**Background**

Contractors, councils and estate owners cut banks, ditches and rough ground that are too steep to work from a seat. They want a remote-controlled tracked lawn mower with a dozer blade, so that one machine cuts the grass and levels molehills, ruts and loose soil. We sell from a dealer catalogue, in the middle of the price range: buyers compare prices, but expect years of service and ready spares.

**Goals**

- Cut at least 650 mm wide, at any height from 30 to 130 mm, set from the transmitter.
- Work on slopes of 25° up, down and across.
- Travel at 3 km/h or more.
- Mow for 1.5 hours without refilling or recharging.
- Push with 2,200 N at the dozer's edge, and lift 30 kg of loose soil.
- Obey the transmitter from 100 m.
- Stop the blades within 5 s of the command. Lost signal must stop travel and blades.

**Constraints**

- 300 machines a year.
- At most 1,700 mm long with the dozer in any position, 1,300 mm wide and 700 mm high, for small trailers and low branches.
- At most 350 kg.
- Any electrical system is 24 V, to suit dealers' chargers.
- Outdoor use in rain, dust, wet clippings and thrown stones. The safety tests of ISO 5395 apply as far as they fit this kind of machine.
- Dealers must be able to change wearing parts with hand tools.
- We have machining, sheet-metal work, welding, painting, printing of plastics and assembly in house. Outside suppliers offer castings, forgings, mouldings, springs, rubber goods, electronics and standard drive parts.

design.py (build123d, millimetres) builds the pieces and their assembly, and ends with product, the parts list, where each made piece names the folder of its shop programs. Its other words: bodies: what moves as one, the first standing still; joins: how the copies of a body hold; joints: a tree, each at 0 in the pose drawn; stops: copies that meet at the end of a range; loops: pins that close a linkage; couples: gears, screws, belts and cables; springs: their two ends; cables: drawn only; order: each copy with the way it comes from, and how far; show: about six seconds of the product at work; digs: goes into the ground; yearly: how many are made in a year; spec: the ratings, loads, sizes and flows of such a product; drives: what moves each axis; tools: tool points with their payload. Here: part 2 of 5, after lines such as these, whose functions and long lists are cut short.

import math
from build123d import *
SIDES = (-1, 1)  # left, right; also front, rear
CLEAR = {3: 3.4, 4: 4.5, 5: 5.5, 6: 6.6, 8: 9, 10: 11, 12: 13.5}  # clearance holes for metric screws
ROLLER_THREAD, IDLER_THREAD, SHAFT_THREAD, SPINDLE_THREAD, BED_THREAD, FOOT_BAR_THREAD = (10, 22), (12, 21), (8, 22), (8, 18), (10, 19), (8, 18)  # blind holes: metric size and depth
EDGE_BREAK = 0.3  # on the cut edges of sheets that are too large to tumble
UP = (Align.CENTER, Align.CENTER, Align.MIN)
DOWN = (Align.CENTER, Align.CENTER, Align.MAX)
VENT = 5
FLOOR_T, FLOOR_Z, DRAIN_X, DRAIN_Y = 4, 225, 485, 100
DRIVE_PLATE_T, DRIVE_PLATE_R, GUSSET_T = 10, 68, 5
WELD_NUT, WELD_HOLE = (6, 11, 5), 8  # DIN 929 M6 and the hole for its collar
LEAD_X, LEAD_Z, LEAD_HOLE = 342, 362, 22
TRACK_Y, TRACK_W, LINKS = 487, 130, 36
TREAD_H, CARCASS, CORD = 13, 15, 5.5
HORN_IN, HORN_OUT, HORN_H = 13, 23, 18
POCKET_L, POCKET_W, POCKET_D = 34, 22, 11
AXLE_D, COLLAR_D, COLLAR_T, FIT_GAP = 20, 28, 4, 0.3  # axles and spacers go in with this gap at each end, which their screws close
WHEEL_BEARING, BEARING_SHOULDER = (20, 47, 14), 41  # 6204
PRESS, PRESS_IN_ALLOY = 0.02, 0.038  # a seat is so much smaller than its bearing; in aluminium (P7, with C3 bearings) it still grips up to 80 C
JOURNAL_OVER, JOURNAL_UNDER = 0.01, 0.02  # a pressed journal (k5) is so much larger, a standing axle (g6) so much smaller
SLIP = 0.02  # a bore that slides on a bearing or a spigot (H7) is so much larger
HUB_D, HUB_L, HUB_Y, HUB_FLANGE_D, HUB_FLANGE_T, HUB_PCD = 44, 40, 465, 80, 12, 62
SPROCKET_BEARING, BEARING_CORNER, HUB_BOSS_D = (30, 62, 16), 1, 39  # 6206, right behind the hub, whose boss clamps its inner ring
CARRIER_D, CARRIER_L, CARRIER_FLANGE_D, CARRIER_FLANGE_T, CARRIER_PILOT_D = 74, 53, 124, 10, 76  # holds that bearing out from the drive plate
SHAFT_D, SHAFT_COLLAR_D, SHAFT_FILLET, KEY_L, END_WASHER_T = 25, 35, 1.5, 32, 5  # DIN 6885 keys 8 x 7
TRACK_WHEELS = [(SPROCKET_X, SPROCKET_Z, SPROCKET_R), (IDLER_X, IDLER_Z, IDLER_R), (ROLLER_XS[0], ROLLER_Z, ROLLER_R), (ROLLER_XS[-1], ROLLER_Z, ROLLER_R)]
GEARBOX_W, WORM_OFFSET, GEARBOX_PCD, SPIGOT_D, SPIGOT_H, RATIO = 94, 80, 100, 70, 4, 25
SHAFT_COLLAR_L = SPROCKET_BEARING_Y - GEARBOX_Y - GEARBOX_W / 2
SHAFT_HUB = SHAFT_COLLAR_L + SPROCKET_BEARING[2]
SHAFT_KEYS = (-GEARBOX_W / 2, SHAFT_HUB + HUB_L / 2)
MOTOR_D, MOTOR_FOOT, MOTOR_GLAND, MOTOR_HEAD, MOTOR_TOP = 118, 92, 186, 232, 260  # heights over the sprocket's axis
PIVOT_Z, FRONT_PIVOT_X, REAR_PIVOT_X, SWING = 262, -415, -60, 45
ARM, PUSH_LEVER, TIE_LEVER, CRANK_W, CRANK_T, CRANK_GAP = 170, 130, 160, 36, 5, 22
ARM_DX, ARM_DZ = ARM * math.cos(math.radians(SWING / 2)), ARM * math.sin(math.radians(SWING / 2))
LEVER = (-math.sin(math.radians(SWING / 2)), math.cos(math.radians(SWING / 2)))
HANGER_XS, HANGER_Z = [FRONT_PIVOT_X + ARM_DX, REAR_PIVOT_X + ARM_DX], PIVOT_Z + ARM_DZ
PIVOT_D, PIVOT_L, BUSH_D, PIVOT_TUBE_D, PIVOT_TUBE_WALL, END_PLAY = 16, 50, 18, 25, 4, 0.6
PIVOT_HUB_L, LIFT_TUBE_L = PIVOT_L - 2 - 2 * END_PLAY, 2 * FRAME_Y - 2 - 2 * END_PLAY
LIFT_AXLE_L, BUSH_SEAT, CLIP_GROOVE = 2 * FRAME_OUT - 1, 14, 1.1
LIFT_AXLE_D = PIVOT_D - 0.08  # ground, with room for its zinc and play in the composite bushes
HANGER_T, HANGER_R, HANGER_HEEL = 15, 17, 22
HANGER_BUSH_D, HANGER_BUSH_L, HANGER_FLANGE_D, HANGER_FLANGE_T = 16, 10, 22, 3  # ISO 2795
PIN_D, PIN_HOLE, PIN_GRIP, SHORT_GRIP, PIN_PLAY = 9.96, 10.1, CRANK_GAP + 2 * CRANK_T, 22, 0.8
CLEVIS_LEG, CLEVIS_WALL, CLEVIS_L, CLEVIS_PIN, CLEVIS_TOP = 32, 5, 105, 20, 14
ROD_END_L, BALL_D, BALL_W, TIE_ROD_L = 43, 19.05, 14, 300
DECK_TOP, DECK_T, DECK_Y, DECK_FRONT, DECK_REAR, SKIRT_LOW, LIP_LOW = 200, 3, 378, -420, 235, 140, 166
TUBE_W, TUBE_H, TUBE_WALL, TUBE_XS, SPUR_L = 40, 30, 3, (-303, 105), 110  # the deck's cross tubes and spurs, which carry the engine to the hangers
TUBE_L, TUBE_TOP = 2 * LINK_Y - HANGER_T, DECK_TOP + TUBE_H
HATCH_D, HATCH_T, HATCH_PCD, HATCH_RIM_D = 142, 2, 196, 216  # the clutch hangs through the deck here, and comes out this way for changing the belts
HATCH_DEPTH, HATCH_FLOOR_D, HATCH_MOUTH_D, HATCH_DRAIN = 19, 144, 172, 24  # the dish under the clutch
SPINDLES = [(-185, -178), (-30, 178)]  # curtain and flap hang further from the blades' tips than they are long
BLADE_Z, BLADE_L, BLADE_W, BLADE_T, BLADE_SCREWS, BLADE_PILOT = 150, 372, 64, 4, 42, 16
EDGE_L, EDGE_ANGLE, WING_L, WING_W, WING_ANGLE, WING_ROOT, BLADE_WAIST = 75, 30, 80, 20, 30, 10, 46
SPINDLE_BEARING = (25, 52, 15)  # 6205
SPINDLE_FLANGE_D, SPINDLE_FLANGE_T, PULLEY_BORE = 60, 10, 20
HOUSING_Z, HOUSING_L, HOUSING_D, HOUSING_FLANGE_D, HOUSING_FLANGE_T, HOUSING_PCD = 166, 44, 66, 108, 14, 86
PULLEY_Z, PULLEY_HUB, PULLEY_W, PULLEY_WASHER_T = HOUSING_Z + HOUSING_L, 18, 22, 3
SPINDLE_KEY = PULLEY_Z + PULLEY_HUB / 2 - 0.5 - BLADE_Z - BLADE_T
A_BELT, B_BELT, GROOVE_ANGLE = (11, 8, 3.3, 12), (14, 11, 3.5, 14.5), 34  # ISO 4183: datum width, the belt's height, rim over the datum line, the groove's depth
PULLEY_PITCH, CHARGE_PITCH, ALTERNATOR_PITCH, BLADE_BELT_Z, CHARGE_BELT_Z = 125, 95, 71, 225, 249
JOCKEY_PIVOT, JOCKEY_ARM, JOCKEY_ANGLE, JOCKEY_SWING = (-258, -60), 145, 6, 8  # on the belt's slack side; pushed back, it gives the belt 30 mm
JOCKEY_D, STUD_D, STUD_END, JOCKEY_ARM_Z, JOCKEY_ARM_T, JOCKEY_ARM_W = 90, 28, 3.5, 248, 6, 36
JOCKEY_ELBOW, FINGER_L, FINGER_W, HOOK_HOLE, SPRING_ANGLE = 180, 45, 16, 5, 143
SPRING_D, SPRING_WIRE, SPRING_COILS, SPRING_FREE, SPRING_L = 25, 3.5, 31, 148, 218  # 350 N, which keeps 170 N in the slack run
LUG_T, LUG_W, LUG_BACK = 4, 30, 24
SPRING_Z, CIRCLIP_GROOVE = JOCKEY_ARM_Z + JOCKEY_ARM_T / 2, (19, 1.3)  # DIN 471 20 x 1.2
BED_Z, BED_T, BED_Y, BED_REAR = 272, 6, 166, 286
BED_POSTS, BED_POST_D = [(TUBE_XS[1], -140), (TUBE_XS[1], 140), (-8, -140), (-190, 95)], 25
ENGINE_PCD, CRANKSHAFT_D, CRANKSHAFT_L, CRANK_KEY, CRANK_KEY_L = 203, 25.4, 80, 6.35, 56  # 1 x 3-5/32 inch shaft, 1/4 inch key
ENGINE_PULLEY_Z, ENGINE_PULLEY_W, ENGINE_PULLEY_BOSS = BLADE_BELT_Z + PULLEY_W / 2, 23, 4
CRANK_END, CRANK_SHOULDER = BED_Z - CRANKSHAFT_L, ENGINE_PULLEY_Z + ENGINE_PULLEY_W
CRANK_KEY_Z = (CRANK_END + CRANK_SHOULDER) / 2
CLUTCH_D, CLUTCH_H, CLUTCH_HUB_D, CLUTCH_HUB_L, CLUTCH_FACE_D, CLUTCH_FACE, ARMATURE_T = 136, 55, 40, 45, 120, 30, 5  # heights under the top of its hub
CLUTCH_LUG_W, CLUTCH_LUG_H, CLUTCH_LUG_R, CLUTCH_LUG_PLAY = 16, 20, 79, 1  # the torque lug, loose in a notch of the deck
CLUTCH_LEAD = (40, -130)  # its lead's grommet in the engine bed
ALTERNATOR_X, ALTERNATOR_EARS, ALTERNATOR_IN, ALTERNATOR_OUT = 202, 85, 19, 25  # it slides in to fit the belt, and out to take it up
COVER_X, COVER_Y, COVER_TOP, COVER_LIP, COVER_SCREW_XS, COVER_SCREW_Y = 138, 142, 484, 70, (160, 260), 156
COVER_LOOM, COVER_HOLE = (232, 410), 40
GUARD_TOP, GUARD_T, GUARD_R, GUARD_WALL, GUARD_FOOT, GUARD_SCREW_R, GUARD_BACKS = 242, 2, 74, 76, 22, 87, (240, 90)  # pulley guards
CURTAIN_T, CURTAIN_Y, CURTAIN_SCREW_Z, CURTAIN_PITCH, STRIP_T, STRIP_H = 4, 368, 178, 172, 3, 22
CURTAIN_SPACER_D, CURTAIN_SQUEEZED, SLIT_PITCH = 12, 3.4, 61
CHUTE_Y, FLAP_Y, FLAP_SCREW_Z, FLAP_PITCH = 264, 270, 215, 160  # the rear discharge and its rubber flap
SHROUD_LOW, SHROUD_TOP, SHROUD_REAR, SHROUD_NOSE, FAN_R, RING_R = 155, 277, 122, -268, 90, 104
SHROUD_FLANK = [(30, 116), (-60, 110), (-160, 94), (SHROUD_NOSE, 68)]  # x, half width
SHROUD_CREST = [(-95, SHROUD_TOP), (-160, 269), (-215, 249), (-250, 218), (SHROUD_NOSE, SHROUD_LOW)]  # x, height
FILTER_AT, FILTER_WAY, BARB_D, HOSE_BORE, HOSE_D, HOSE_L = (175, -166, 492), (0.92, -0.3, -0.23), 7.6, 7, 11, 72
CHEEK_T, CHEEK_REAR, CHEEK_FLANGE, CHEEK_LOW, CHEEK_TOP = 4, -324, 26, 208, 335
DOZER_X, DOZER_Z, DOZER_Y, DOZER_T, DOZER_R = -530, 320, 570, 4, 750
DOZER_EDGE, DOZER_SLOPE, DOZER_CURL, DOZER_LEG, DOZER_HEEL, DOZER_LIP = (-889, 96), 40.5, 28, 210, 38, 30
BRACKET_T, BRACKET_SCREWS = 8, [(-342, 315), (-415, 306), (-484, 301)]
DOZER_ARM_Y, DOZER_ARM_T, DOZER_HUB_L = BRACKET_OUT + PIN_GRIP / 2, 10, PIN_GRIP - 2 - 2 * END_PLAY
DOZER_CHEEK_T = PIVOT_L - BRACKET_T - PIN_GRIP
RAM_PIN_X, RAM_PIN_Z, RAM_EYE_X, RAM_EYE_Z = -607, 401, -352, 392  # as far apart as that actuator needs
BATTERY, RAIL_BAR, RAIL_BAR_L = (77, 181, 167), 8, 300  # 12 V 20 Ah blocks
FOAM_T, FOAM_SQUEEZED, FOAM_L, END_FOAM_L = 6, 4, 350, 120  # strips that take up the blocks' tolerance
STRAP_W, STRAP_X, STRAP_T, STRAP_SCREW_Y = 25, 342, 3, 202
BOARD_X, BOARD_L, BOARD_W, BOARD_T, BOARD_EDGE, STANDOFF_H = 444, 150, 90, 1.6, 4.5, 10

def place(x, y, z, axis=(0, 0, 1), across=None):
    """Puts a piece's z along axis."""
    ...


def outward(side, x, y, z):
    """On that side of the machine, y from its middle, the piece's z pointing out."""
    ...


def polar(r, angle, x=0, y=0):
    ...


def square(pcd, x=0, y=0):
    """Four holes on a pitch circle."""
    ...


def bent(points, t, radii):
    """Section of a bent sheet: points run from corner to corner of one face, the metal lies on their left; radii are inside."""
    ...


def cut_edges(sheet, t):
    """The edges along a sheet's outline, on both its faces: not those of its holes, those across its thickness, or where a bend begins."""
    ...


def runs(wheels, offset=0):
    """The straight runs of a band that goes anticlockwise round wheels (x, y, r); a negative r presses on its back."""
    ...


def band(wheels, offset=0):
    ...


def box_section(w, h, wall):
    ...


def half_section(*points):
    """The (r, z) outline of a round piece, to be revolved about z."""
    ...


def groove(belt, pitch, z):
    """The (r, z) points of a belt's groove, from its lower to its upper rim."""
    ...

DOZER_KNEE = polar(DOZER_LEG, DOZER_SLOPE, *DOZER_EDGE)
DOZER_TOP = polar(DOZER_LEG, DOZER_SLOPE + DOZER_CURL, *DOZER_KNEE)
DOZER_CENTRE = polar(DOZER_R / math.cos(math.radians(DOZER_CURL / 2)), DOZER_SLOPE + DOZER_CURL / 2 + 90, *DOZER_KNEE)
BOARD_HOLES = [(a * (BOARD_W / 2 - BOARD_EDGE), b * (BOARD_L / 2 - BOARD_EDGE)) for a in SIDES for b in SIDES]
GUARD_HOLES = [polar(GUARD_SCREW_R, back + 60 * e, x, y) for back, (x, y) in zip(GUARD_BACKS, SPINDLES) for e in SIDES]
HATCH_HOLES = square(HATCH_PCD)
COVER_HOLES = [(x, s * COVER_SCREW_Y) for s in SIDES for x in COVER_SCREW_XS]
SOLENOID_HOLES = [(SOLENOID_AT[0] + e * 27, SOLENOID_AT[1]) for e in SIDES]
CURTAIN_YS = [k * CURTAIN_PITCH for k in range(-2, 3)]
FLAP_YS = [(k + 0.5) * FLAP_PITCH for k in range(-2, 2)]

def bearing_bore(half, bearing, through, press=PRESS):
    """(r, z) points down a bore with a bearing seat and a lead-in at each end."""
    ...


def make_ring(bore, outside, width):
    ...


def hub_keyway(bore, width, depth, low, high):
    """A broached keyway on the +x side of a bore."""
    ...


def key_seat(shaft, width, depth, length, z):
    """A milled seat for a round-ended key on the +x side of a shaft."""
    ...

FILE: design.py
def make_bearing_carrier():
    """z = 0 lies on the drive plate. Its pilot passes the plate and centres on the gearbox's spigot.
    The gearbox locates the shaft, so the bearing slides to its place in the H7 bore; retaining compound then keeps it from fretting the aluminium."""
    nose, flange, pilot, recess, seat = CARRIER_D / 2, CARRIER_FLANGE_D / 2, CARRIER_PILOT_D / 2, (SPIGOT_D + SLIP) / 2, (SPROCKET_BEARING[1] + SLIP) / 2
    end, floor = 1 - DRIVE_PLATE_T, SPIGOT_H + 2 - DRIVE_PLATE_T
    with BuildPart() as carrier:
        revolve(half_section((recess + 0.5, end), (pilot - 0.5, end), (pilot, end + 0.5), (pilot, 0), (flange - 0.5, 0), (flange, 0.5), (flange, CARRIER_FLANGE_T - 0.5), (flange - 0.5, CARRIER_FLANGE_T),
                             (nose, CARRIER_FLANGE_T), (nose, CARRIER_L - 1), (nose - 1, CARRIER_L), (seat + 0.5, CARRIER_L), (seat, CARRIER_L - 0.5), (seat, floor), (recess, floor), (recess, end + 0.5)))
        fillet(carrier.edges().filter_by(GeomType.CIRCLE).sort_by_distance((0, 0, CARRIER_FLANGE_T)).filter_by(lambda e: e.radius > seat + 1)[0], 3)  # the nose's root
        with Locations(*square(GEARBOX_PCD)):
            Hole(CLEAR[8] / 2)
    return carrier.part


def make_drive_shaft():
    """z = 0 is the shoulder that meets the gearbox's hollow shaft; past the collar, at +z, sit the bearing and then the hub."""
    r, journal, collar, step = SHAFT_D / 2 - 0.01, (SPROCKET_BEARING[0] + JOURNAL_OVER) / 2, SHAFT_COLLAR_L, SHAFT_HUB - 0.5
    low, high = 1 - GEARBOX_W, SHAFT_HUB + HUB_L - 1
    with BuildPart() as shaft:
        revolve(half_section((0, low), (r - 1, low), (r, low + 1), (r, 0), (SHAFT_COLLAR_D / 2, 0), (SHAFT_COLLAR_D / 2, collar), (journal, collar), (journal, step - 0.5), (journal - 0.5, step),
                             (r, step), (r, high - 1), (r - 1, high), (0, high)))
        fillet(shaft.edges().filter_by(GeomType.CIRCLE).filter_by(lambda e: e.radius < SHAFT_D / 2 and -1 < e.center().Z < step + 1), SHAFT_FILLET)
        fillet(shaft.edges().filter_by(GeomType.CIRCLE).sort_by_distance((0, 0, collar))[0], BEARING_CORNER)
        for z in SHAFT_KEYS:
            add(key_seat(SHAFT_D, 8, 4, KEY_L, z), mode=Mode.SUBTRACT)
        with Locations(place(0, 0, high), place(0, 0, low, (0, 0, -1))):
            Cylinder(SHAFT_THREAD[0] / 2, SHAFT_THREAD[1], align=DOWN, mode=Mode.SUBTRACT)
    return shaft.part


# ---------------------------------------------------------------- deck lift

def make_crank_plate():
    """Stands as with the deck up; the pivot is the origin."""
    push, tie = [(r * LEVER[0], r * LEVER[1]) for r in (PUSH_LEVER, TIE_LEVER)]
    with BuildPart() as plate:
        with BuildSketch(Plane.XZ) as outline:
            for tip in ((ARM_DX, ARM_DZ), tie):
                SlotCenterPoint((tip[0] / 2, tip[1] / 2), tip, CRANK_W)
            fillet(outline.vertices().sort_by_distance(polar(CRANK_W / math.sqrt(2), SWING / 2 + 45))[0], 40)
            Circle(PIVOT_TUBE_D / 2 + 0.1, mode=Mode.SUBTRACT)
            with Locations((ARM_DX, ARM_DZ), push, tie):
                Circle(PIN_HOLE / 2, mode=Mode.SUBTRACT)
        extrude(amount=CRANK_T / 2, both=True)
    return plate.part


def make_pivot_hub(length=PIVOT_HUB_L):
    with BuildPart() as hub:
        Cylinder(PIVOT_TUBE_D / 2, length)
        Hole(BUSH_D / 2)
    return hub.part


def make_dozer_hub():
    return make_pivot_hub(DOZER_HUB_L)


def make_lift_tube():
    with BuildPart() as tube:
        Cylinder(PIVOT_TUBE_D / 2, LIFT_TUBE_L)
        Hole(PIVOT_TUBE_D / 2 - PIVOT_TUBE_WALL)
        with Locations(place(0, 0, LIFT_TUBE_L / 2), place(0, 0, -LIFT_TUBE_L / 2, (0, 0, -1))):
            Cylinder(BUSH_D / 2, BUSH_SEAT, align=DOWN, mode=Mode.SUBTRACT)  # reamed for the bushes
    return tube.part


def make_lift_axle():
    """Lies in both frame sides, shut in by the side guards."""
    with BuildPart() as axle:
        Cylinder(LIFT_AXLE_D / 2, LIFT_AXLE_L)
        chamfer(axle.edges().filter_by(GeomType.CIRCLE), 1.5)  # spares the bushes' lining
    return axle.part


def make_ball_spacer():
    """One each side of a rod end's ball."""
    return make_ring(10.2, 14, (CRANK_GAP - BALL_W) / 2 - 0.25)


def make_pin(grip):
    """Head on z = 0, shank down, a groove for a DIN 6799 clip."""
    r, clip = PIN_D / 2, -grip - PIN_PLAY
    with BuildPart() as pin:
        revolve(half_section((0, 3), (7.5, 3), (8, 2.5), (8, 0), (r, 0), (r, clip), (4, clip), (4, clip - CLIP_GROOVE), (r, clip - CLIP_GROOVE), (r, clip - 2.9), (r - 0.5, clip - 3.4), (0, clip - 3.4)))
    return pin.part


def make_link_pin():
    return make_pin(PIN_GRIP)


def make_ram_pin():
    return make_pin(SHORT_GRIP)


# ---------------------------------------------------------------- deck

def make_deck(edge_break=EDGE_BREAK):
    """A pan with skirts at the sides and a lip for the curtain at the front. The middle of its rear is open for the clippings, under an upturned flange for the flap."""
    corner, rear = 2 * DECK_T + 1, DECK_REAR - 20
    with BuildPart() as deck:
        with BuildSketch(Plane.XZ):
            add(bent([(rear, DECK_TOP), (DECK_FRONT, DECK_TOP), (DECK_FRONT, LIP_LOW)], DECK_T, DECK_T))
        extrude(amount=DECK_Y - corner, both=True)
        with BuildSketch(Plane.YZ.offset((DECK_FRONT + DECK_REAR) / 2)):
            add(bent([(DECK_Y, SKIRT_LOW), (DECK_Y, DECK_TOP), (-DECK_Y, DECK_TOP), (-DECK_Y, SKIRT_LOW)], DECK_T, DECK_T))
        extrude(amount=(DECK_REAR - DECK_FRONT) / 2 - corner, both=True)
        with BuildSketch(Plane.XZ):
            add(bent([(rear, DECK_TOP - DECK_T), (DECK_REAR, DECK_TOP - DECK_T), (DECK_REAR, FLAP_SCREW_Z + STRIP_H / 2)], DECK_T, DECK_T))
        extrude(amount=CHUTE_Y, both=True)
        with BuildSketch(*[Plane.XZ.offset(s * (CHUTE_Y + DECK_Y) / 2) for s in SIDES]):
            add(bent([(DECK_REAR, SKIRT_LOW), (DECK_REAR, DECK_TOP), (rear, DECK_TOP)], DECK_T, DECK_T))
        extrude(amount=(DECK_Y - CHUTE_Y) / 2 - corner, both=True)
        if edge_break:
            chamfer(cut_edges(deck.part, DECK_T), edge_break)
        with BuildSketch(Plane.XY.offset(DECK_TOP)) as holes:
            Circle(HATCH_D / 2)
            Rectangle(CLUTCH_LUG_W + 2 * CLUTCH_LUG_PLAY, CLUTCH_LUG_R + 3 * CLUTCH_LUG_PLAY, align=(Align.CENTER, Align.MAX))  # for the clutch's torque lug
            fillet(holes.vertices().filter_by_position(Axis.Y, -HATCH_D, -HATCH_D / 4), DECK_T / 2)
            with Locations(*SPINDLES):
                Circle(HOUSING_D / 2 + 0.2)
                with Locations(*square(HOUSING_PCD)):
                    Circle(CLEAR[8] / 2)
            with Locations(*GUARD_HOLES, *HATCH_HOLES):
                Circle(WELD_HOLE / 2)
            with Locations(JOCKEY_PIVOT):
                Circle(CLEAR[12] / 2)
        extrude(amount=-DECK_T, mode=Mode.SUBTRACT)
        with Locations(*[place(DECK_FRONT, y, CURTAIN_SCREW_Z, (1, 0, 0)) for y in CURTAIN_YS], *[place(DECK_REAR, y, FLAP_SCREW_Z, (1, 0, 0)) for y in FLAP_YS]):
            Cylinder(WELD_HOLE / 2, 4 * DECK_T, mode=Mode.SUBTRACT)
    return deck.part


def hatch_section():
    return bent([(HATCH_RIM_D / 2, 0), (HATCH_MOUTH_D / 2, 0), (HATCH_FLOOR_D / 2, -HATCH_DEPTH), (HATCH_DRAIN / 2, -HATCH_DEPTH)], HATCH_T, 3 * HATCH_T)


def make_hatch():
    """A spun dish that keeps clippings and stones from the clutch, and drains in its middle; its rim lies under the deck on z = 0."""
    with BuildPart() as hatch:
        with BuildSketch(Plane.XZ):
            add(hatch_section())
        revolve()
        with Locations(*HATCH_HOLES):
            Hole(CLEAR[6] / 2)
    return hatch.part


def make_deck_tube(length=TUBE_L, vent=True):
    with BuildPart() as tube:
        extrude(box_section(TUBE_W, TUBE_H, TUBE_WALL), amount=length)
        if vent:
            with Locations(place(0, 0, length / 2, (1, 0, 0))):
                Hole(VENT / 2)
    return tube.part


def make_deck_spur():
    return make_deck_tube(SPUR_L, vent=False)


def make_hanger():
    """Its pin stands over x = 0, and its toe, at -x, closes a cross tube."""
    toe = TUBE_XS[0] - TUBE_W / 2 - 4 - HANGER_XS[0]
    with BuildPart() as hanger:
        with BuildSketch(Plane.XZ):
            Polygon((toe, DECK_TOP), (HANGER_HEEL, DECK_TOP), (HANGER_R, HANGER_Z), polar(HANGER_R, 150, 0, HANGER_Z), (toe, TUBE_TOP + 4), align=None)
            with Locations((0, HANGER_Z)):
                Circle(HANGER_R)
                Circle(HANGER_BUSH_D / 2, mode=Mode.SUBTRACT)
        extrude(amount=HANGER_T / 2, both=True)
    return hanger.part


def make_jockey_arm():
    """Its pivot is the origin; the spring hooks into the finger that is turned back at its end."""
    hook = polar(FINGER_L, SPRING_ANGLE - JOCKEY_ANGLE, JOCKEY_ELBOW, 0)
    with BuildPart() as arm:
        with BuildSketch():
            SlotCenterPoint((JOCKEY_ELBOW / 2, 0), (JOCKEY_ELBOW, 0), JOCKEY_ARM_W)
            SlotCenterPoint(((JOCKEY_ELBOW + hook[0]) / 2, hook[1] / 2), hook, FINGER_W)
            Circle(PIVOT_TUBE_D / 2 + 0.1, mode=Mode.SUBTRACT)
            with Locations((JOCKEY_ARM, 0)):
                Circle(CLEAR[10] / 2, mode=Mode.SUBTRACT)
            with Locations(hook):
                Circle(HOOK_HOLE / 2, mode=Mode.SUBTRACT)
        extrude(amount=JOCKEY_ARM_T)
    return arm.part


def make_spring_lug():
    """An angle on the front cross tube; the spring hooks in at the origin and pulls to -x."""
    with BuildPart() as lug:
        with BuildSketch(Plane.XZ):
            add(bent([(LUG_BACK, TUBE_TOP - SPRING_Z), (LUG_BACK, LUG_T / 2), (-FINGER_W, LUG_T / 2)], LUG_T, LUG_T))
        extrude(amount=LUG_W / 2, both=True)
        with BuildSketch():
            Circle(FINGER_W / 2)
            half = [(0, FINGER_W / 2), (LUG_BACK - 3 * LUG_T, LUG_W / 2), (LUG_BACK + 1, LUG_W / 2)]
            Polygon(*[(x, -y) for x, y in half], *half[::-1], align=None)
            Circle(HOOK_HOLE / 2, mode=Mode.SUBTRACT)
        extrude(amount=SPRING_Z - TUBE_TOP + 1, both=True, mode=Mode.INTERSECT)
    return lug.part


def make_jockey_spring():
    return make_ring(SPRING_D - 2 * SPRING_WIRE, SPRING_D, SPRING_L)


def make_apron(half, screw_z, screw_ys):
    """Rubber that hangs from a row of screws to the skirts' edge, slit so that grass and clippings pass."""
    with BuildPart() as apron:
        with BuildSketch(Plane.YZ):
            with Locations((0, SKIRT_LOW)):
                Rectangle(2 * half, screw_z + STRIP_H / 2 - SKIRT_LOW, align=(Align.CENTER, Align.MIN))
                with GridLocations(SLIT_PITCH, 0, round(2 * half / SLIT_PITCH) - 1, 1):
                    SlotOverall(2 * (screw_z - STRIP_H / 2 - 3 - SKIRT_LOW), 4, rotation=90, mode=Mode.SUBTRACT)
            with Locations(*[(y, screw_z) for y in screw_ys]):
                Circle(CURTAIN_SPACER_D / 2, mode=Mode.SUBTRACT)
        extrude(amount=-CURTAIN_T)
    return apron.part


def make_curtain():
    return make_apron(CURTAIN_Y, CURTAIN_SCREW_Z, CURTAIN_YS)


def make_rear_flap():
    return make_apron(FLAP_Y, FLAP_SCREW_Z, FLAP_YS)


def make_curtain_spacer():
    """Takes the screw's force, so that the rubber is squeezed 15% and no more."""
    return make_ring(6.5, CURTAIN_SPACER_D, CURTAIN_SQUEEZED)


def make_curtain_strip(half=CURTAIN_Y, screw_ys=CURTAIN_YS, edge_break=EDGE_BREAK):
    with BuildPart() as strip:
        with BuildSketch(Plane.YZ):
            RectangleRounded(2 * half, STRIP_H, 3)
            with Locations(*[(y, 0) for y in screw_ys]):
                Circle(CLEAR[6] / 2, mode=Mode.SUBTRACT)
        extrude(amount=-STRIP_T)
        if edge_break:
            chamfer(cut_edges(strip.part, STRIP_T), edge_break)
    return strip.part


def make_flap_strip(edge_break=EDGE_BREAK):
    return make_curtain_strip(FLAP_Y, FLAP_YS, edge_break)


def make_spindle_housing():
    """Its middle is the origin; the flange bears on the deck's underside."""
    half, body, flange = HOUSING_L / 2, HOUSING_D / 2, HOUSING_FLANGE_D / 2
    seat = DECK_TOP - DECK_T - HOUSING_Z - half
    under = seat - HOUSING_FLANGE_T
    with BuildPart() as housing:
        revolve(half_section((body - 1, -half), (body, 1 - half), (body, under), (flange - 0.5, under), (flange, under + 0.5), (flange, seat), (body, seat),
                             (body, half - 1), (body - 1, half), *bearing_bore(half, SPINDLE_BEARING, 46, PRESS_IN_ALLOY)))
        with Locations(*square(HOUSING_PCD)):
            Hole(8 / 2)  # M8
    return housing.part


def make_spindle():
    """z = 0 is the face that the blade lies on."""
    shoulder = HOUSING_Z - BLADE_Z - BLADE_T
    step, top = shoulder + HOUSING_L - 0.5, shoulder + HOUSING_L + PULLEY_HUB - 0.5
    journal, end, pilot = (SPINDLE_BEARING[0] + JOURNAL_OVER) / 2, PULLEY_BORE / 2 - 0.01, BLADE_PILOT / 2
    with BuildPart() as spindle:
        revolve(half_section((0, -3), (pilot - 0.5, -3), (pilot, -2.5), (pilot, 0), (SPINDLE_FLANGE_D / 2, 0), (SPINDLE_FLANGE_D / 2, SPINDLE_FLANGE_T), (16, SPINDLE_FLANGE_T), (16, shoulder),
                             (journal, shoulder), (journal, step - 0.5), (journal - 0.5, step), (end, step), (end, top - 0.5), (end - 0.5, top), (0, top)))
        with Locations(*[(e * BLADE_SCREWS / 2, 0, 0) for e in SIDES]):
            Cylinder(8 / 2, SPINDLE_FLANGE_T, align=UP, mode=Mode.SUBTRACT)  # M8
        with Locations((0, 0, top)):
            Cylinder(SPINDLE_THREAD[0] / 2, SPINDLE_THREAD[1], align=DOWN, mode=Mode.SUBTRACT)
        add(key_seat(PULLEY_BORE, 6, 3.5, 14, SPINDLE_KEY), mode=Mode.SUBTRACT)
    return spindle.part


def make_spindle_spacer():
    return make_ring(SPINDLE_BEARING[0] + 0.2, 32, HOUSING_L - 2 * SPINDLE_BEARING[2])


def make_spindle_pulley():
    rim, bore, belt = PULLEY_PITCH / 2 + B_BELT[2], PULLEY_BORE / 2, BLADE_BELT_Z - PULLEY_Z
    low, high = belt - PULLEY_W / 2, belt + PULLEY_W / 2
    with BuildPart() as pulley:
        revolve(half_section((bore, 0.5), (bore + 0.5, 0), (16, 0), (16, low), (rim, low), *groove(B_BELT, PULLEY_PITCH, belt), (rim, high), (22, high), (22, PULLEY_HUB), (bore, PULLEY_HUB)))
        add(hub_keyway(PULLEY_BORE, 6, 2.8, 0, PULLEY_HUB), mode=Mode.SUBTRACT)
    return pulley.part


def make_engine_pulley():
    """Drives the alternator; the clutch's hub bears on its boss."""
    rim, boss, bore = CHARGE_PITCH / 2 + A_BELT[2], CLUTCH_HUB_D / 2, CRANKSHAFT_D / 2
    with BuildPart() as pulley:
        revolve(half_section((bore, 0), (boss, 0), (boss, ENGINE_PULLEY_BOSS), (rim, ENGINE_PULLEY_BOSS), *groove(A_BELT, CHARGE_PITCH, CHARGE_BELT_Z - ENGINE_PULLEY_Z),
                             (rim, ENGINE_PULLEY_W), (bore + 0.5, ENGINE_PULLEY_W), (bore, ENGINE_PULLEY_W - 0.5)))
        add(hub_keyway(CRANKSHAFT_D, CRANK_KEY, 3, 0, ENGINE_PULLEY_W), mode=Mode.SUBTRACT)
    return pulley.part


def make_jockey_pulley():
    """Flat, for the belt's back; the bearing is pressed in from below against its lip."""
    seat, half = (WHEEL_BEARING[1] - PRESS) / 2, PULLEY_W / 2
    with BuildPart() as pulley:
        revolve(half_section((seat + 0.5, -half), (JOCKEY_D / 2 - 1, -half), (JOCKEY_D / 2, 1 - half), (JOCKEY_D / 2, half - 1), (JOCKEY_D / 2 - 1, half), (20.5, half),
                             (20.5, WHEEL_BEARING[2] / 2), (seat, WHEEL_BEARING[2] / 2), (seat, 0.5 - half)))
    return pulley.part


def make_jockey_stud():
    """Hangs from the arm; z = 0 is the shoulder over the bearing, and a circlip lies under it."""
    top, journal, floor = JOCKEY_ARM_Z - BLADE_BELT_Z - WHEEL_BEARING[2] / 2, (AXLE_D + JOURNAL_OVER) / 2, CIRCLIP_GROOVE[0] / 2
    near, far, end = -WHEEL_BEARING[2], -WHEEL_BEARING[2] - CIRCLIP_GROOVE[1], -WHEEL_BEARING[2] - STUD_END
    with BuildPart() as stud:
        revolve(half_section((0, end), (journal - 0.5, end), (journal, end + 0.5), (journal, far), (floor, far), (floor, near), (journal, near), (journal, 0), (STUD_D / 2, 0), (STUD_D / 2, top), (0, top)))
        with Locations((0, 0, top)):
            Cylinder(BED_THREAD[0] / 2, BED_THREAD[1], align=DOWN, mode=Mode.SUBTRACT)
    return stud.part


def make_blade():
    """Turns clockwise from above: each end has a ground edge in front and a lift wing behind, which grows out of a round root. It is balanced on a cone after grinding."""
    half, front, wing = BLADE_L / 2, -BLADE_W / 2, BLADE_L / 2 - WING_L
    waist, back, radius = front + BLADE_WAIST, front + BLADE_WAIST + WING_ROOT, 3 * BLADE_T
    corner = back + (radius + BLADE_T) * math.tan(math.radians(WING_ANGLE / 2))
    with BuildPart() as end:
        with BuildSketch() as plan:
            Polygon((0, front), (half, front), (half, back), (wing, back), (wing, waist), (wing - 2 * WING_ROOT, waist), (SPINDLE_FLANGE_D / 2, -front), (0, -front), align=None)
            fillet(plan.vertices().sort_by_distance((wing - 2 * WING_ROOT, waist))[0], 4 * WING_ROOT)
            with Locations((wing, waist)):
                Rectangle(WING_ROOT, WING_ROOT, align=(Align.MAX, Align.MIN))
            with Locations((wing - WING_ROOT, back)):
                Circle(WING_ROOT, mode=Mode.SUBTRACT)
        extrude(amount=BLADE_T)
        with BuildSketch(Plane.YZ.offset(wing)):
            add(bent([(waist, 0), (corner, 0), polar(WING_W, WING_ANGLE, corner, 0)], BLADE_T, radius))
        extrude(amount=WING_L, dir=(1, 0, 0))
        with BuildSketch(Plane.YZ.offset(half - EDGE_L)):
            Polygon((front, 0), (front + BLADE_T / math.tan(math.radians(EDGE_ANGLE)), BLADE_T), (front, BLADE_T), align=None)
        extrude(amount=EDGE_L, mode=Mode.SUBTRACT)
    with BuildPart() as blade:
        with PolarLocations(0, 2):
            add(end.part)
        Hole(BLADE_PILOT / 2 + 0.15)
        with GridLocations(BLADE_SCREWS, 0, 2, 1):
            Hole(CLEAR[8] / 2)
    return blade.part

def make_pulley_guard():
    """A hexagonal roof over a spindle pulley. It stands on three walls, the middle one at +x; the outer two have feet."""
    roof = GUARD_R - 2 * GUARD_T
    wall = [(GUARD_R, GUARD_TOP), (roof - 10, GUARD_TOP)]
    with BuildPart() as guard:
        with BuildSketch(Plane.XY.offset(GUARD_TOP)):
            RegularPolygon(roof, 6, major_radius=False, rotation=30)
        extrude(amount=-GUARD_T)
        for turn in (-60, 0, 60):
            foot = [(GUARD_R + GUARD_FOOT, DECK_TOP + GUARD_T), (GUARD_R, DECK_TOP + GUARD_T)] if turn else [(GUARD_R, DECK_TOP)]
            with BuildSketch(Plane.XZ.rotated((0, 0, turn))):
                add(bent(foot + wall, GUARD_T, GUARD_T))
            extrude(amount=GUARD_WALL / 2, both=True)
        with Locations(*[(*polar(GUARD_SCREW_R, 60 * e), DECK_TOP) for e in SIDES]):
            Cylinder(CLEAR[6] / 2, 4 * GUARD_T, mode=Mode.SUBTRACT)
    return guard.part


def make_bed_post():
    """Welded on a tube of the deck; its top is z = 0."""
    with BuildPart() as post:
        Cylinder(BED_POST_D / 2, BED_Z - BED_T - TUBE_TOP, align=DOWN)
        Cylinder(BED_THREAD[0] / 2, BED_THREAD[1], align=DOWN, mode=Mode.SUBTRACT)
    return post.part


def make_engine_bed(edge_break=EDGE_BREAK):
    with BuildPart() as bed:
        with BuildSketch() as outline:
            Polygon((BED_REAR, -BED_Y), (BED_REAR, BED_Y), (90, BED_Y), (40, 118), (-212, 118), (-212, 70), (-75, -130), (-30, -BED_Y), align=None)
            fillet(outline.vertices(), 8)
            Circle(56 / 2, mode=Mode.SUBTRACT)
            with Locations(*square(ENGINE_PCD)):
                Circle(CLEAR[8] / 2, mode=Mode.SUBTRACT)
            with Locations(*BED_POSTS):
                Circle(CLEAR[10] / 2, mode=Mode.SUBTRACT)
            with Locations(CLUTCH_LEAD):
                Circle(LEAD_HOLE / 2, mode=Mode.SUBTRACT)
            with Locations(*COVER_HOLES, *SOLENOID_HOLES):
                Circle(6 / 2, mode=Mode.SUBTRACT)  # M6
            with Locations((ALTERNATOR_X + (ALTERNATOR_OUT - ALTERNATOR_IN) / 2, 0)):
                SlotCenterToCenter(ALTERNATOR_IN + ALTERNATOR_OUT, 84, mode=Mode.SUBTRACT)
                with GridLocations(0, 2 * ALTERNATOR_EARS, 1, 2):
                    SlotCenterToCenter(ALTERNATOR_IN + ALTERNATOR_OUT, CLEAR[8], mode=Mode.SUBTRACT)
        extrude(amount=-BED_T)
        if edge_break:
            chamfer(cut_edges(bed.part, BED_T), edge_break)
    return bed.part


def make_alternator_cover(edge_break=EDGE_BREAK):
    """Open toward the engine; it rides with the deck."""
    foot = [(BED_Y, BED_Z + 2), (COVER_Y, BED_Z + 2), (COVER_Y, COVER_TOP)]
    with BuildPart() as cover:
        with BuildSketch(Plane.YZ.offset(COVER_X)):
            add(bent([*foot, *[(-y, z) for y, z in foot[::-1]]], 2, 2))
        extrude(amount=BED_REAR - COVER_X - 5, dir=(1, 0, 0))
        with BuildSketch(Plane.XZ):
            add(bent([(BED_REAR, COVER_TOP - COVER_LIP), (BED_REAR, COVER_TOP), (BED_REAR - 20, COVER_TOP)], 2, 2))
        extrude(amount=COVER_Y - 5, both=True)
        if edge_break:
            chamfer(cut_edges(cover.part, 2), edge_break)
        with Locations(*[(x, y, BED_Z) for x, y in COVER_HOLES]):
            Cylinder(CLEAR[6] / 2, 8, mode=Mode.SUBTRACT)
        with Locations(outward(1, COVER_LOOM[0], COVER_Y, COVER_LOOM[1])):
            Cylinder(COVER_HOLE / 2, 8, mode=Mode.SUBTRACT)
    return cover.part


# ---------------------------------------------------------------- dozer

def make_dozer_plate(edge_break=EDGE_BREAK):
    """Rolled hollow toward the front, with a heel under its edge and a lip along its top."""
    heel, lip = polar(DOZER_HEEL, DOZER_SLOPE - 58, *DOZER_EDGE), polar(DOZER_LIP, DOZER_SLOPE + DOZER_CURL - 90, *DOZER_TOP)
    with BuildPart() as plate:
        with BuildSketch(Plane.XZ):
            add(bent([lip, DOZER_TOP, DOZER_KNEE, DOZER_EDGE, heel], DOZER_T, [DOZER_T, DOZER_R, DOZER_T]))
        extrude(amount=DOZER_Y, both=True)
        if edge_break:
            chamfer(cut_edges(plate.part, DOZER_T), edge_break)
    return plate.part


def make_dozer_arm(edge_break=EDGE_BREAK):
    """A C whose two limbs are welded to the plate's back."""
    eye = [polar(16, angle, RAM_PIN_X, RAM_PIN_Z) for angle in (150, 90, 10)]
    with BuildPart() as arm:
        with BuildSketch(Plane.XZ) as outline:
            with BuildLine():
                Polyline((-700, 372), (-700, 402), eye[0])
                ThreePointArc(*eye)
                Polyline(eye[-1], (-588, 377), polar(20, 60, DOZER_X, DOZER_Z))  # clears the actuator's rod with the blade down
                ThreePointArc(polar(20, 60, DOZER_X, DOZER_Z), (DOZER_X + 20, DOZER_Z), (DOZER_X, DOZER_Z - 20))
                Polyline((DOZER_X, DOZER_Z - 20), (-569, 295), (-600, 212))  # clears the bumper with the blade down
                ThreePointArc((-600, 212), (-720, 134), (-880, 116))
                Line((-880, 116), (-880, 160))
                ThreePointArc((-880, 160), (-735, 174), (-612, 268))
                RadiusArc((-612, 268), (-586, 330), -110)
                RadiusArc((-586, 330), (-627, 372), -40)
                Line((-627, 372), (-700, 372))
            make_face()
            fillet(outline.vertices().filter_by(lambda v: round(v.X) == DOZER_X), 12)  # blends the pivot's eye into the arm
            fillet(outline.vertices().filter_by(lambda v: round(v.X) in (-588, -569)), 8)  # the roots of both limbs
            with Locations(DOZER_CENTRE):
                Circle(DOZER_R + DOZER_T, mode=Mode.SUBTRACT)
            with Locations((DOZER_X, DOZER_Z)):
                Circle(PIVOT_TUBE_D / 2 + 0.1, mode=Mode.SUBTRACT)
            with Locations((RAM_PIN_X, RAM_PIN_Z)):
                Circle(PIN_HOLE / 2, mode=Mode.SUBTRACT)
        extrude(amount=DOZER_ARM_T / 2, both=True)
        if edge_break:
            chamfer(cut_edges(arm.part, DOZER_ARM_T), edge_break)
    return arm.part


def make_dozer_bracket():
    with BuildPart() as bracket:
        with BuildSketch(Plane.XZ) as outline:
            Polygon((-552, 284), (CHEEK_REAR - 8, 299), (CHEEK_REAR - 8, 346), (-552, 346), align=None)
            fillet(outline.vertices(), 6)
            with Locations((DOZER_X, DOZER_Z)):
                Circle(PIVOT_D / 2, mode=Mode.SUBTRACT)
            with Locations(*BRACKET_SCREWS):
                Circle(CLEAR[8] / 2, mode=Mode.SUBTRACT)
        extrude(amount=BRACKET_T / 2, both=True)
    return bracket.part


def make_dozer_cheek():
    """Runs from the clevis's outer leg to the pivot, whose shoulder thus lies in two plates."""
    rear = RAM_EYE_X + CLEVIS_PIN
    with BuildPart() as cheek:
        with BuildSketch(Plane.XZ) as outline:
            Polygon((-552, 301), (rear, 330), (rear, 354), (-552, 342), align=None)
            fillet(outline.vertices().group_by(Axis.X)[0], 12)
            with Locations((DOZER_X, DOZER_Z)):
                Circle(PIVOT_D / 2, mode=Mode.SUBTRACT)
        extrude(amount=DOZER_CHEEK_T / 2, both=True)
    return cheek.part


# ---------------------------------------------------------------- rear bay

def make_battery_strap(edge_break=EDGE_BREAK):
    top, wall = FLOOR_Z + BATTERY[2] + FOAM_SQUEEZED + STRAP_T, BATTERY[1] + FOAM_SQUEEZED + STRAP_T
    half = [(STRAP_SCREW_Y + 11, FLOOR_Z + STRAP_T), (wall, FLOOR_Z + STRAP_T), (wall, top)]
    with BuildPart() as strap:
        with BuildSketch(Plane.YZ):
            add(bent([*half, *[(-y, z) for y, z in half[::-1]]], STRAP_T, STRAP_T))
        extrude(amount=STRAP_W / 2, both=True)
        if edge_break:
            chamfer(cut_edges(strap.part, STRAP_T), edge_break)
        with Locations(*[(0, s * STRAP_SCREW_Y, FLOOR_Z) for s in SIDES]):
            Cylinder(CLEAR[6] / 2, 4 * STRAP_T, mode=Mode.SUBTRACT)
    return strap.part


def make_battery_pad(length):
    """Its sticky face is z = 0."""
    with BuildPart() as pad:
        Box(STRAP_W, length, FOAM_T, align=UP)
    return pad.part


def make_battery_rail():
    with BuildPart() as rail:
        Box(RAIL_BAR, RAIL_BAR_L, RAIL_BAR, align=(Align.MIN, Align.CENTER, Align.MIN))
    return rail.part


def make_control_board():
    with BuildPart() as board:
        with BuildSketch():
            Rectangle(BOARD_W, BOARD_L)
            with Locations(*BOARD_HOLES):
                Circle(3.2 / 2, mode=Mode.SUBTRACT)
        extrude(amount=BOARD_T)
    return board.part


# ---------------------------------------------------------------- bought: track and belts

def make_track():
    """Lies in the xy plane, y up: a corded rubber band with chevron lugs outside, guide horns and tooth pockets inside."""
    cord = band(TRACK_WHEELS, CORD)
    pitch, face = cord.length / LINKS, CARCASS - CORD

    def along(first):
        spots = [((k + first) * pitch % cord.length) / cord.length for k in range(LINKS)]
        return [Plane(cord @ u, x_dir=cord % u, z_dir=(cord % u).cross(Vector(0, 0, 1))).location for u in spots]

    with BuildPart() as lugs:
        with BuildSketch(Plane.XY.offset(face - 4)):
            Polygon((21, 4), (21, 23), (8, 23), (-1, 38), (-4, 59), (-23, 59), (-23, 35), (-3, 4), align=None)
        with BuildSketch(Plane.XY.offset(face + TREAD_H)):
            Polygon((16, 8), (16, 19), (4, 19), (-6, 36), (-9, 54), (-18, 54), (-18, 36), (0, 8), align=None)
        loft(ruled=True)
        with Locations((4, TRACK_W / 2 - 8, face - 4)):
            Box(36, 13, 8, align=UP)  # shoulder pad
        with BuildSketch(Plane.XZ.offset(-HORN_IN)):
            Polygon((-13, 0), (-5, -CORD - HORN_H), (5, -CORD - HORN_H), (13, 0), align=None)
        extrude(amount=HORN_OUT - HORN_IN, dir=(0, 1, 0))
        mirror(about=Plane.XZ)
    with BuildPart() as track:
        with BuildSketch():
            add(Face(band(TRACK_WHEELS, CARCASS)))
            add(Face(band(TRACK_WHEELS)), mode=Mode.SUBTRACT)
        extrude(amount=TRACK_W / 2, both=True)
        with Locations(*along(0.5)):
            add(lugs.part)
        with Locations(*[spot * Pos(0, 0, POCKET_D - CORD) for spot in along(0)]):
            Box(POCKET_L, POCKET_W, 2 * POCKET_D, align=DOWN, mode=Mode.SUBTRACT)
        split(bisect_by=Plane.XZ, keep=Keep.BOTTOM)  # pressed flat on the ground
    return track.part


def make_belt(belt, wheels):
    """Drawn as it lies in its grooves."""
    datum, height, back, _ = belt
    start, end, normal = runs(wheels)[0]
    top, foot = [datum / 2 + r * math.tan(math.radians(GROOVE_ANGLE / 2)) for r in (back, back - height)]
    with BuildPart() as vee:
        with BuildSketch(Plane(start, x_dir=polar(1, normal), z_dir=end - start)):
            Polygon((back, -top), (back, top), (back - height, foot), (back - height, -foot), align=None)
        sweep(path=band(wheels))
    return vee.part


# ---------------------------------------------------------------- bought: gearmotor, about its output axis, which is y

def make_gearbox():
    with BuildPart() as case:
        with BuildSketch(Plane.XZ):
            RectangleRounded(148, 148, 44)
        extrude(amount=GEARBOX_W / 2 - 7, both=True)
        Cylinder(60, GEARBOX_W, rotation=(90, 0, 0))
        Cylinder(SPIGOT_D / 2, GEARBOX_W + 2 * SPIGOT_H, rotation=(90, 0, 0))
        with Locations((WORM_OFFSET, 0, -62)):
            Box(72, 72, MOTOR_FOOT + 50, align=UP)
        with Locations((WORM_OFFSET, 0, MOTOR_FOOT)):
            Cylinder(MOTOR_D / 2, 12, align=DOWN)
        Cylinder(64, 34, rotation=(90, 0, 0), mode=Mode.SUBTRACT)
        Cylinder(20.03, 2 * GEARBOX_W, rotation=(90, 0, 0), mode=Mode.SUBTRACT)
        with Locations((WORM_OFFSET, 0, -54)):
            Cylinder(10.03, 2 * MOTOR_FOOT, align=UP, mode=Mode.SUBTRACT)
        with Locations((WORM_OFFSET, 0, 0)):
            Cylinder(20, 64, mode=Mode.SUBTRACT)
        with Locations(*[outward(s, x, GEARBOX_W / 2, z) for s in SIDES for x, z in square(GEARBOX_PCD)]):
            Cylinder(8 / 2, 16, align=DOWN, mode=Mode.SUBTRACT)  # M8
    return case.part


def make_gearbox_breather():
    with BuildPart() as plug:
        with BuildSketch():
            RegularPolygon(17 / 2, 6, major_radius=False)
        extrude(amount=6)
        Cylinder(6, 11, align=UP)
        fillet(plug.edges().sort_by(Axis.Z)[-1], 2)
    return plug.part


def make_worm_wheel():
    """With its hollow shaft, about z."""
    with BuildPart() as wheel:
        Cylinder(20, GEARBOX_W)
        Cylinder(62, 33.6)
        Hole(SHAFT_D / 2)
        chamfer(wheel.edges().filter_by(GeomType.CIRCLE).group_by(SortBy.RADIUS)[0], SHAFT_FILLET + 0.5)
        add(hub_keyway(SHAFT_D, 8, 3.3, -GEARBOX_W, GEARBOX_W), mode=Mode.SUBTRACT)
    return wheel.part


def make_worm_rotor():
    """Worm, motor rotor and brake disc on one shaft, about z."""
    with BuildPart() as rotor:
        with Locations((0, 0, -53.8)):
            Cylinder(10, MOTOR_HEAD + 66, align=UP)
        Cylinder(17, 63.6)
        with Locations((0, 0, MOTOR_FOOT + 24)):
            Cylinder(29.5, 92, align=UP)
        with Locations((0, 0, MOTOR_HEAD + 3)):
            Cylinder(40, 5, align=UP)
    return rotor.part


def make_motor_stator():
    with BuildPart() as stator:
        with BuildSketch(Plane.XY.offset(MOTOR_FOOT)):
            RectangleRounded(MOTOR_D - 10, MOTOR_D - 10, 42)
        extrude(amount=MOTOR_HEAD - MOTOR_FOOT)
        with Locations((0, 0, MOTOR_FOOT + 9), (0, 0, MOTOR_HEAD - 6)):
            Cylinder(MOTOR_D / 2 + 1, 8)  # end shields
        with Locations((0, 0, (MOTOR_FOOT + MOTOR_HEAD) / 2)):
            with PolarLocations(MOTOR_D / 2 - 4, 4, 45):
                Box(6, 16, MOTOR_HEAD - MOTOR_FOOT - 22)  # ribs over the tie screws
        with Locations(place(10 - MOTOR_D / 2, 0, MOTOR_GLAND, (-1, 0, 0))):
            Cylinder(13, 18, align=UP)  # cable gland
        Hole(10.03)
        with Locations((0, 0, MOTOR_FOOT + 20)):
            Cylinder(30, 100, align=UP, mode=Mode.SUBTRACT)
    return stator.part


def make_motor_brake():
    with BuildPart() as brake:
        with Locations((0, 0, MOTOR_HEAD)):
            Cylinder(MOTOR_D / 2, MOTOR_TOP - MOTOR_HEAD, align=UP)
            fillet(brake.edges().sort_by(Axis.Z)[-1], 14)
            Cylinder(42, 14, align=UP, mode=Mode.SUBTRACT)
    return brake.part


# ---------------------------------------------------------------- bought: linear actuators; the rear pin is the origin, along y, the rod points to -x

def make_actuator_body(tube, size):
    motor, tail = size["motor"], size["tail"]
    front = -tail - size["gearbox"]
    with BuildPart() as body:
        with BuildSketch(Plane.YZ.offset(-tail)):
            with Locations((0, motor / 2)):
                SlotCenterToCenter(motor, motor + 6, rotation=90)
        extrude(amount=-size["gearbox"])
        fillet(body.edges().group_by(Axis.X)[0] + body.edges().group_by(Axis.X)[-1], 2.5)
        Box(tail + 1, 20, size["eye"], align=(Align.MAX, Align.CENTER, Align.CENTER))
        Cylinder(size["eye"] / 2, 20, rotation=(90, 0, 0))
        with Locations(place(front, 0, 0, (-1, 0, 0))):
            Cylinder(size["tube"] / 2, tube + front, align=UP)
            Cylinder(size["rod"] / 2 + 0.1, tube, align=UP, mode=Mode.SUBTRACT)
        with Locations(place(front, 0, motor, (-1, 0, 0))):
            Cylinder(motor / 2, size["motor length"], align=UP)  # motor
        with Locations(place(-tail, 0, motor, (1, 0, 0))):
            Cylinder(5, 8, align=UP)  # cable gland
        Cylinder(PIN_HOLE / 2, 40, rotation=(90, 0, 0), mode=Mode.SUBTRACT)
    return body.part


def make_actuator_rod(shut, size, fork=False):
    """Its pin is the origin."""
    d = size["rod"]
    with BuildPart() as rod:
        with Locations(place(-11, 0, 0, (1, 0, 0))):
            Cylinder(d / 2, shut + 10 - size["tail"] - size["gearbox"], align=UP)
        if fork:
            with Locations((-11, 0, 0)):
                Box(43, 2 * d, d, align=(Align.MIN, Align.CENTER, Align.CENTER), mode=Mode.SUBTRACT)
                Box(43, SHORT_GRIP, d, align=(Align.MIN, Align.CENTER, Align.CENTER))
                Box(37, DOZER_ARM_T + 1, d, align=(Align.MIN, Align.CENTER, Align.CENTER), mode=Mode.SUBTRACT)
        Cylinder(PIN_HOLE / 2, 40, rotation=(90, 0, 0), mode=Mode.SUBTRACT)
    return rod.part


def make_rod_end():
    """M10, female; the eye's bore is y, the shank points to -z."""
    with BuildPart() as end:
        Cylinder(13, 10.5, rotation=(90, 0, 0))
        fillet(end.edges().filter_by(GeomType.CIRCLE), 1.575)
        with Locations((0, 0, -ROD_END_L)):
            Cylinder(7.5, ROD_END_L - BALL_D / 4 - 6.5, align=UP)
        with BuildSketch(Plane.XY.offset(-ROD_END_L)):
            RegularPolygon(17 / 2, 6, major_radius=False)
        extrude(amount=6.5)
        with Locations((0, 0, -ROD_END_L)):
            Cylinder(10 / 2, 20, align=UP, mode=Mode.SUBTRACT)
        with Locations(*[outward(s, 0, 10.5 / 2, 0) for s in SIDES]):
            Cylinder(0.35 * BALL_D + 3.9, 1.05, mode=Mode.SUBTRACT)
        Sphere(BALL_D / 2 + 0.03, mode=Mode.SUBTRACT)
    return end.part


def make_rod_end_ball():
    with BuildPart() as ball:
        Sphere(BALL_D / 2)
        Box(BALL_D, BALL_W, BALL_D, mode=Mode.INTERSECT)
        Cylinder(10 / 2, BALL_W, rotation=(90, 0, 0), mode=Mode.SUBTRACT)
    return ball.part


# ---------------------------------------------------------------- bought: engine, on its mounting face, about the crankshaft

def make_hull(flank, crest, shoulder):
    """A moulding that is square behind the fan and drawn out and down over the cylinder."""
    rear, top = SHROUD_REAR - SHROUD_FLANK[0][1] + flank[0][1], crest[0][1]
    with BuildPart() as hull:
        with BuildSketch(Plane.XY.offset(SHROUD_LOW)) as plan:
            with BuildLine():
                for s in SIDES:
                    Line((rear, s * flank[0][1]), (flank[0][0], s * flank[0][1]))
                    Spline(*[(x, s * y) for x, y in flank], tangents=[(-1, 0), (-1, -0.3 * s)])
                for x, y in ((rear, flank[0][1]), flank[-1]):
                    Line((x, -y), (x, y))
            make_face()
            fillet(plan.vertices().group_by(Axis.X)[-1], 46)
        extrude(amount=top + 1 - SHROUD_LOW)
        with BuildSketch(Plane.XZ):
            with BuildLine():
                Spline(*crest, tangents=[(-1, 0), (-0.15, -1)])
                Polyline(crest[-1], (rear + 1, SHROUD_LOW), (rear + 1, top), crest[0])
            make_face()
        extrude(amount=flank[0][1] + 1, both=True, mode=Mode.INTERSECT)
        fillet(hull.edges().filter_by(lambda e: e.center().Z > SHROUD_LOW + 75), shoulder)
    return hull.part


def make_engine_shroud():
    with BuildPart() as air_box:
        with Locations((-150, -114, SHROUD_LOW)):
            Box(178, 88, 86, align=UP)
        fillet(air_box.edges().filter_by(Axis.Z), 18)
        fillet(air_box.edges().group_by(Axis.Z)[-1], 12)
        with BuildSketch(Plane.XY.offset(SHROUD_LOW + 86)):
            with Locations((-145, -119)):
                RectangleRounded(140, 50, 12)  # the lid's raised panel
        extrude(amount=3, taper=30)
    with BuildPart() as band:  # raised along the crest, with a sunk panel
        add(make_hull([(x, y - 22) for x, y in SHROUD_FLANK], [(x - 2, z + 4) for x, z in SHROUD_CREST[:-1]] + SHROUD_CREST[-1:], 4))
        with Locations((-125, 0, SHROUD_LOW + 60)):
            Box(250, 2 * FAN_R + 20, 100, align=UP, mode=Mode.INTERSECT)
        with Locations((-150, 0, 273)):
            Box(50, 88, 10, rotation=(0, -11, 0), align=UP, mode=Mode.SUBTRACT)
    with BuildPart() as shroud:
        add(make_hull(SHROUD_FLANK, SHROUD_CREST, 16))
        add([air_box.part, band.part])
        with Locations((0, 0, SHROUD_TOP - 8)):
            Cone(RING_R + 11, RING_R + 3, 13, align=UP)
        with Locations((-193, -112, 242), (-110, -126, 242)):  # the air cleaner's knobs
            Cylinder(15, 9, align=UP)
            Box(34, 7, 15, align=UP)
        with Locations(outward(-1, 62, 105, 238)):
            Cylinder(23, 40, align=UP)  # fuel pump
            Cylinder(7, 44, align=UP)
        with Locations(outward(-1, 46, 105, 262)):
            Cylinder(10, 20, align=UP)  # its screw boss
        with Locations(Pos(0, 0, -BED_Z) * place(*FILTER_AT, FILTER_WAY) * Pos(0, 0, -HOSE_L)):
            Cylinder(BARB_D / 2, 40, align=DOWN)
        with Locations((0, 0, SHROUD_LOW)):
            Cylinder(FAN_R, SHROUD_TOP, align=UP, mode=Mode.SUBTRACT)
    return shroud.part


def make_fan_grille():
    with BuildPart() as grille:
        with BuildSketch(Plane.XY.offset(SHROUD_TOP + 5)):
            Circle(FAN_R + 1)
            Circle(FAN_R - 3, mode=Mode.SUBTRACT)
            Circle(23)
            with PolarLocations(FAN_R / 2 + 5, 16):
                Rectangle(FAN_R - 12, 3.5)
        extrude(amount=6)
    return grille.part


def make_fan_ring():
    with BuildPart() as ring:
        revolve(half_section((FAN_R + 1, SHROUD_TOP + 5), (RING_R, SHROUD_TOP + 5), (RING_R - 1, SHROUD_TOP + 9), (RING_R - 4, SHROUD_TOP + 11), (FAN_R + 1, SHROUD_TOP + 11)))
    return ring.part


def make_engine_block():
    with BuildPart() as block:
        Cylinder(120, 16, align=UP)  # sump flange
        Cylinder(112, SHROUD_LOW, align=UP)
        Cylinder(26, 6, align=DOWN)  # spigot
        with Locations((-170, 0, 86)):
            Box(170, 96, 100)  # cylinder
            with GridLocations(14, 0, 9, 1):
                Box(4, 132, 132)  # fins
        with Locations((-272, 0, 98)):
            Box(34, 104, 110)  # rocker cover
        with Locations(place(-270, 30, 150, (0, 0, 1))):
            Cylinder(9, 4, align=UP)
        with Locations((-278, 0, 150)):
            Cylinder(8, 82, align=UP)  # plug cap and breather
        with Locations((-150, -105, 115)):
            Box(60, 90, 56)  # carburettor
            Cylinder(11, 58, align=DOWN)  # its fuel cut-off solenoid
        with Locations((70, -112, 50)):
            Cylinder(34, SHROUD_LOW - 50, align=UP)  # starter motor
        with Locations((-20, 125, 80)):
            Box(36, 60, 36)
        with Locations((-20, 150, 62)):
            Cylinder(17, 220, align=UP)  # oil filler
        with Locations((-20, 150, 282)):
            Cylinder(20, 6, align=UP)
            Box(54, 8, 6, align=UP)
            Cylinder(12, 16, align=UP)
        with Locations((0, 0, -6)):
            Cylinder(16.03, 2 * SHROUD_LOW, align=UP, mode=Mode.SUBTRACT)
        with Locations((0, 0, 40)):
            Cylinder(62, 90, align=UP, mode=Mode.SUBTRACT)  # crankcase
        with Locations(*square(ENGINE_PCD)):
            Cylinder(8 / 2, 22, align=UP, mode=Mode.SUBTRACT)  # M8
    return block.part


def make_silencer():
    """Its tail pipe blows up and outward into the open air, at every height of the deck."""
    with BuildPart() as silencer:
        with Locations((-150, 158, 90)):
            Box(170, 84, 110)
        fillet(silencer.edges(), 20)
        with Locations(place(-170, 66, 90, (0, 1, 0))):
            Cylinder(15, 60, align=UP)  # from the exhaust port
        with Locations(Pos(-120, 164, 138) * Rot(-15, 0, 0)):
            Cylinder(13, 60, align=UP)  # tail pipe
            with Locations((0, 0, 35)):
                Cylinder(16, 25, align=UP)  # spark arrester
                Cylinder(11, 25, align=UP, mode=Mode.SUBTRACT)
    return silencer.part


def make_crankshaft():
    """With its webs, flywheel and fan."""
    shoulder, end = CRANK_SHOULDER - BED_Z, -CRANKSHAFT_L
    with BuildPart() as shaft:
        revolve(half_section((0, end), (CRANKSHAFT_D / 2 - 0.01, end), (CRANKSHAFT_D / 2 - 0.01, shoulder), (16, shoulder), (16, 40.2), (58, 40.2), (58, 129.8), (16, 129.8),
                             (16, 170), (FAN_R - 5, 170), (FAN_R - 5, 225), (20, 225), (20, 252), (0, 252)))
        with Locations((0, 0, 225)):
            with PolarLocations(66, 18):
                Box(42, 3, 40, rotation=(0, 0, 25), align=UP)
        with Locations((0, 0, end)):
            Cylinder(11.11 / 2, 30, align=UP, mode=Mode.SUBTRACT)  # 7/16-20 UNF
        add(key_seat(CRANKSHAFT_D, CRANK_KEY, 3.6, CRANK_KEY_L, CRANK_KEY_Z - BED_Z), mode=Mode.SUBTRACT)
    return shaft.part


def make_fuel_filter():
    barb = BARB_D / 2
    with BuildPart() as body:
        revolve(half_section((0, -26), (barb, -26), (barb, -13), (14, -11), (16, 0), (18, 0), (18, 5), (14, 10), (barb, 13), (barb, 26), (0, 26)))
    return body.part
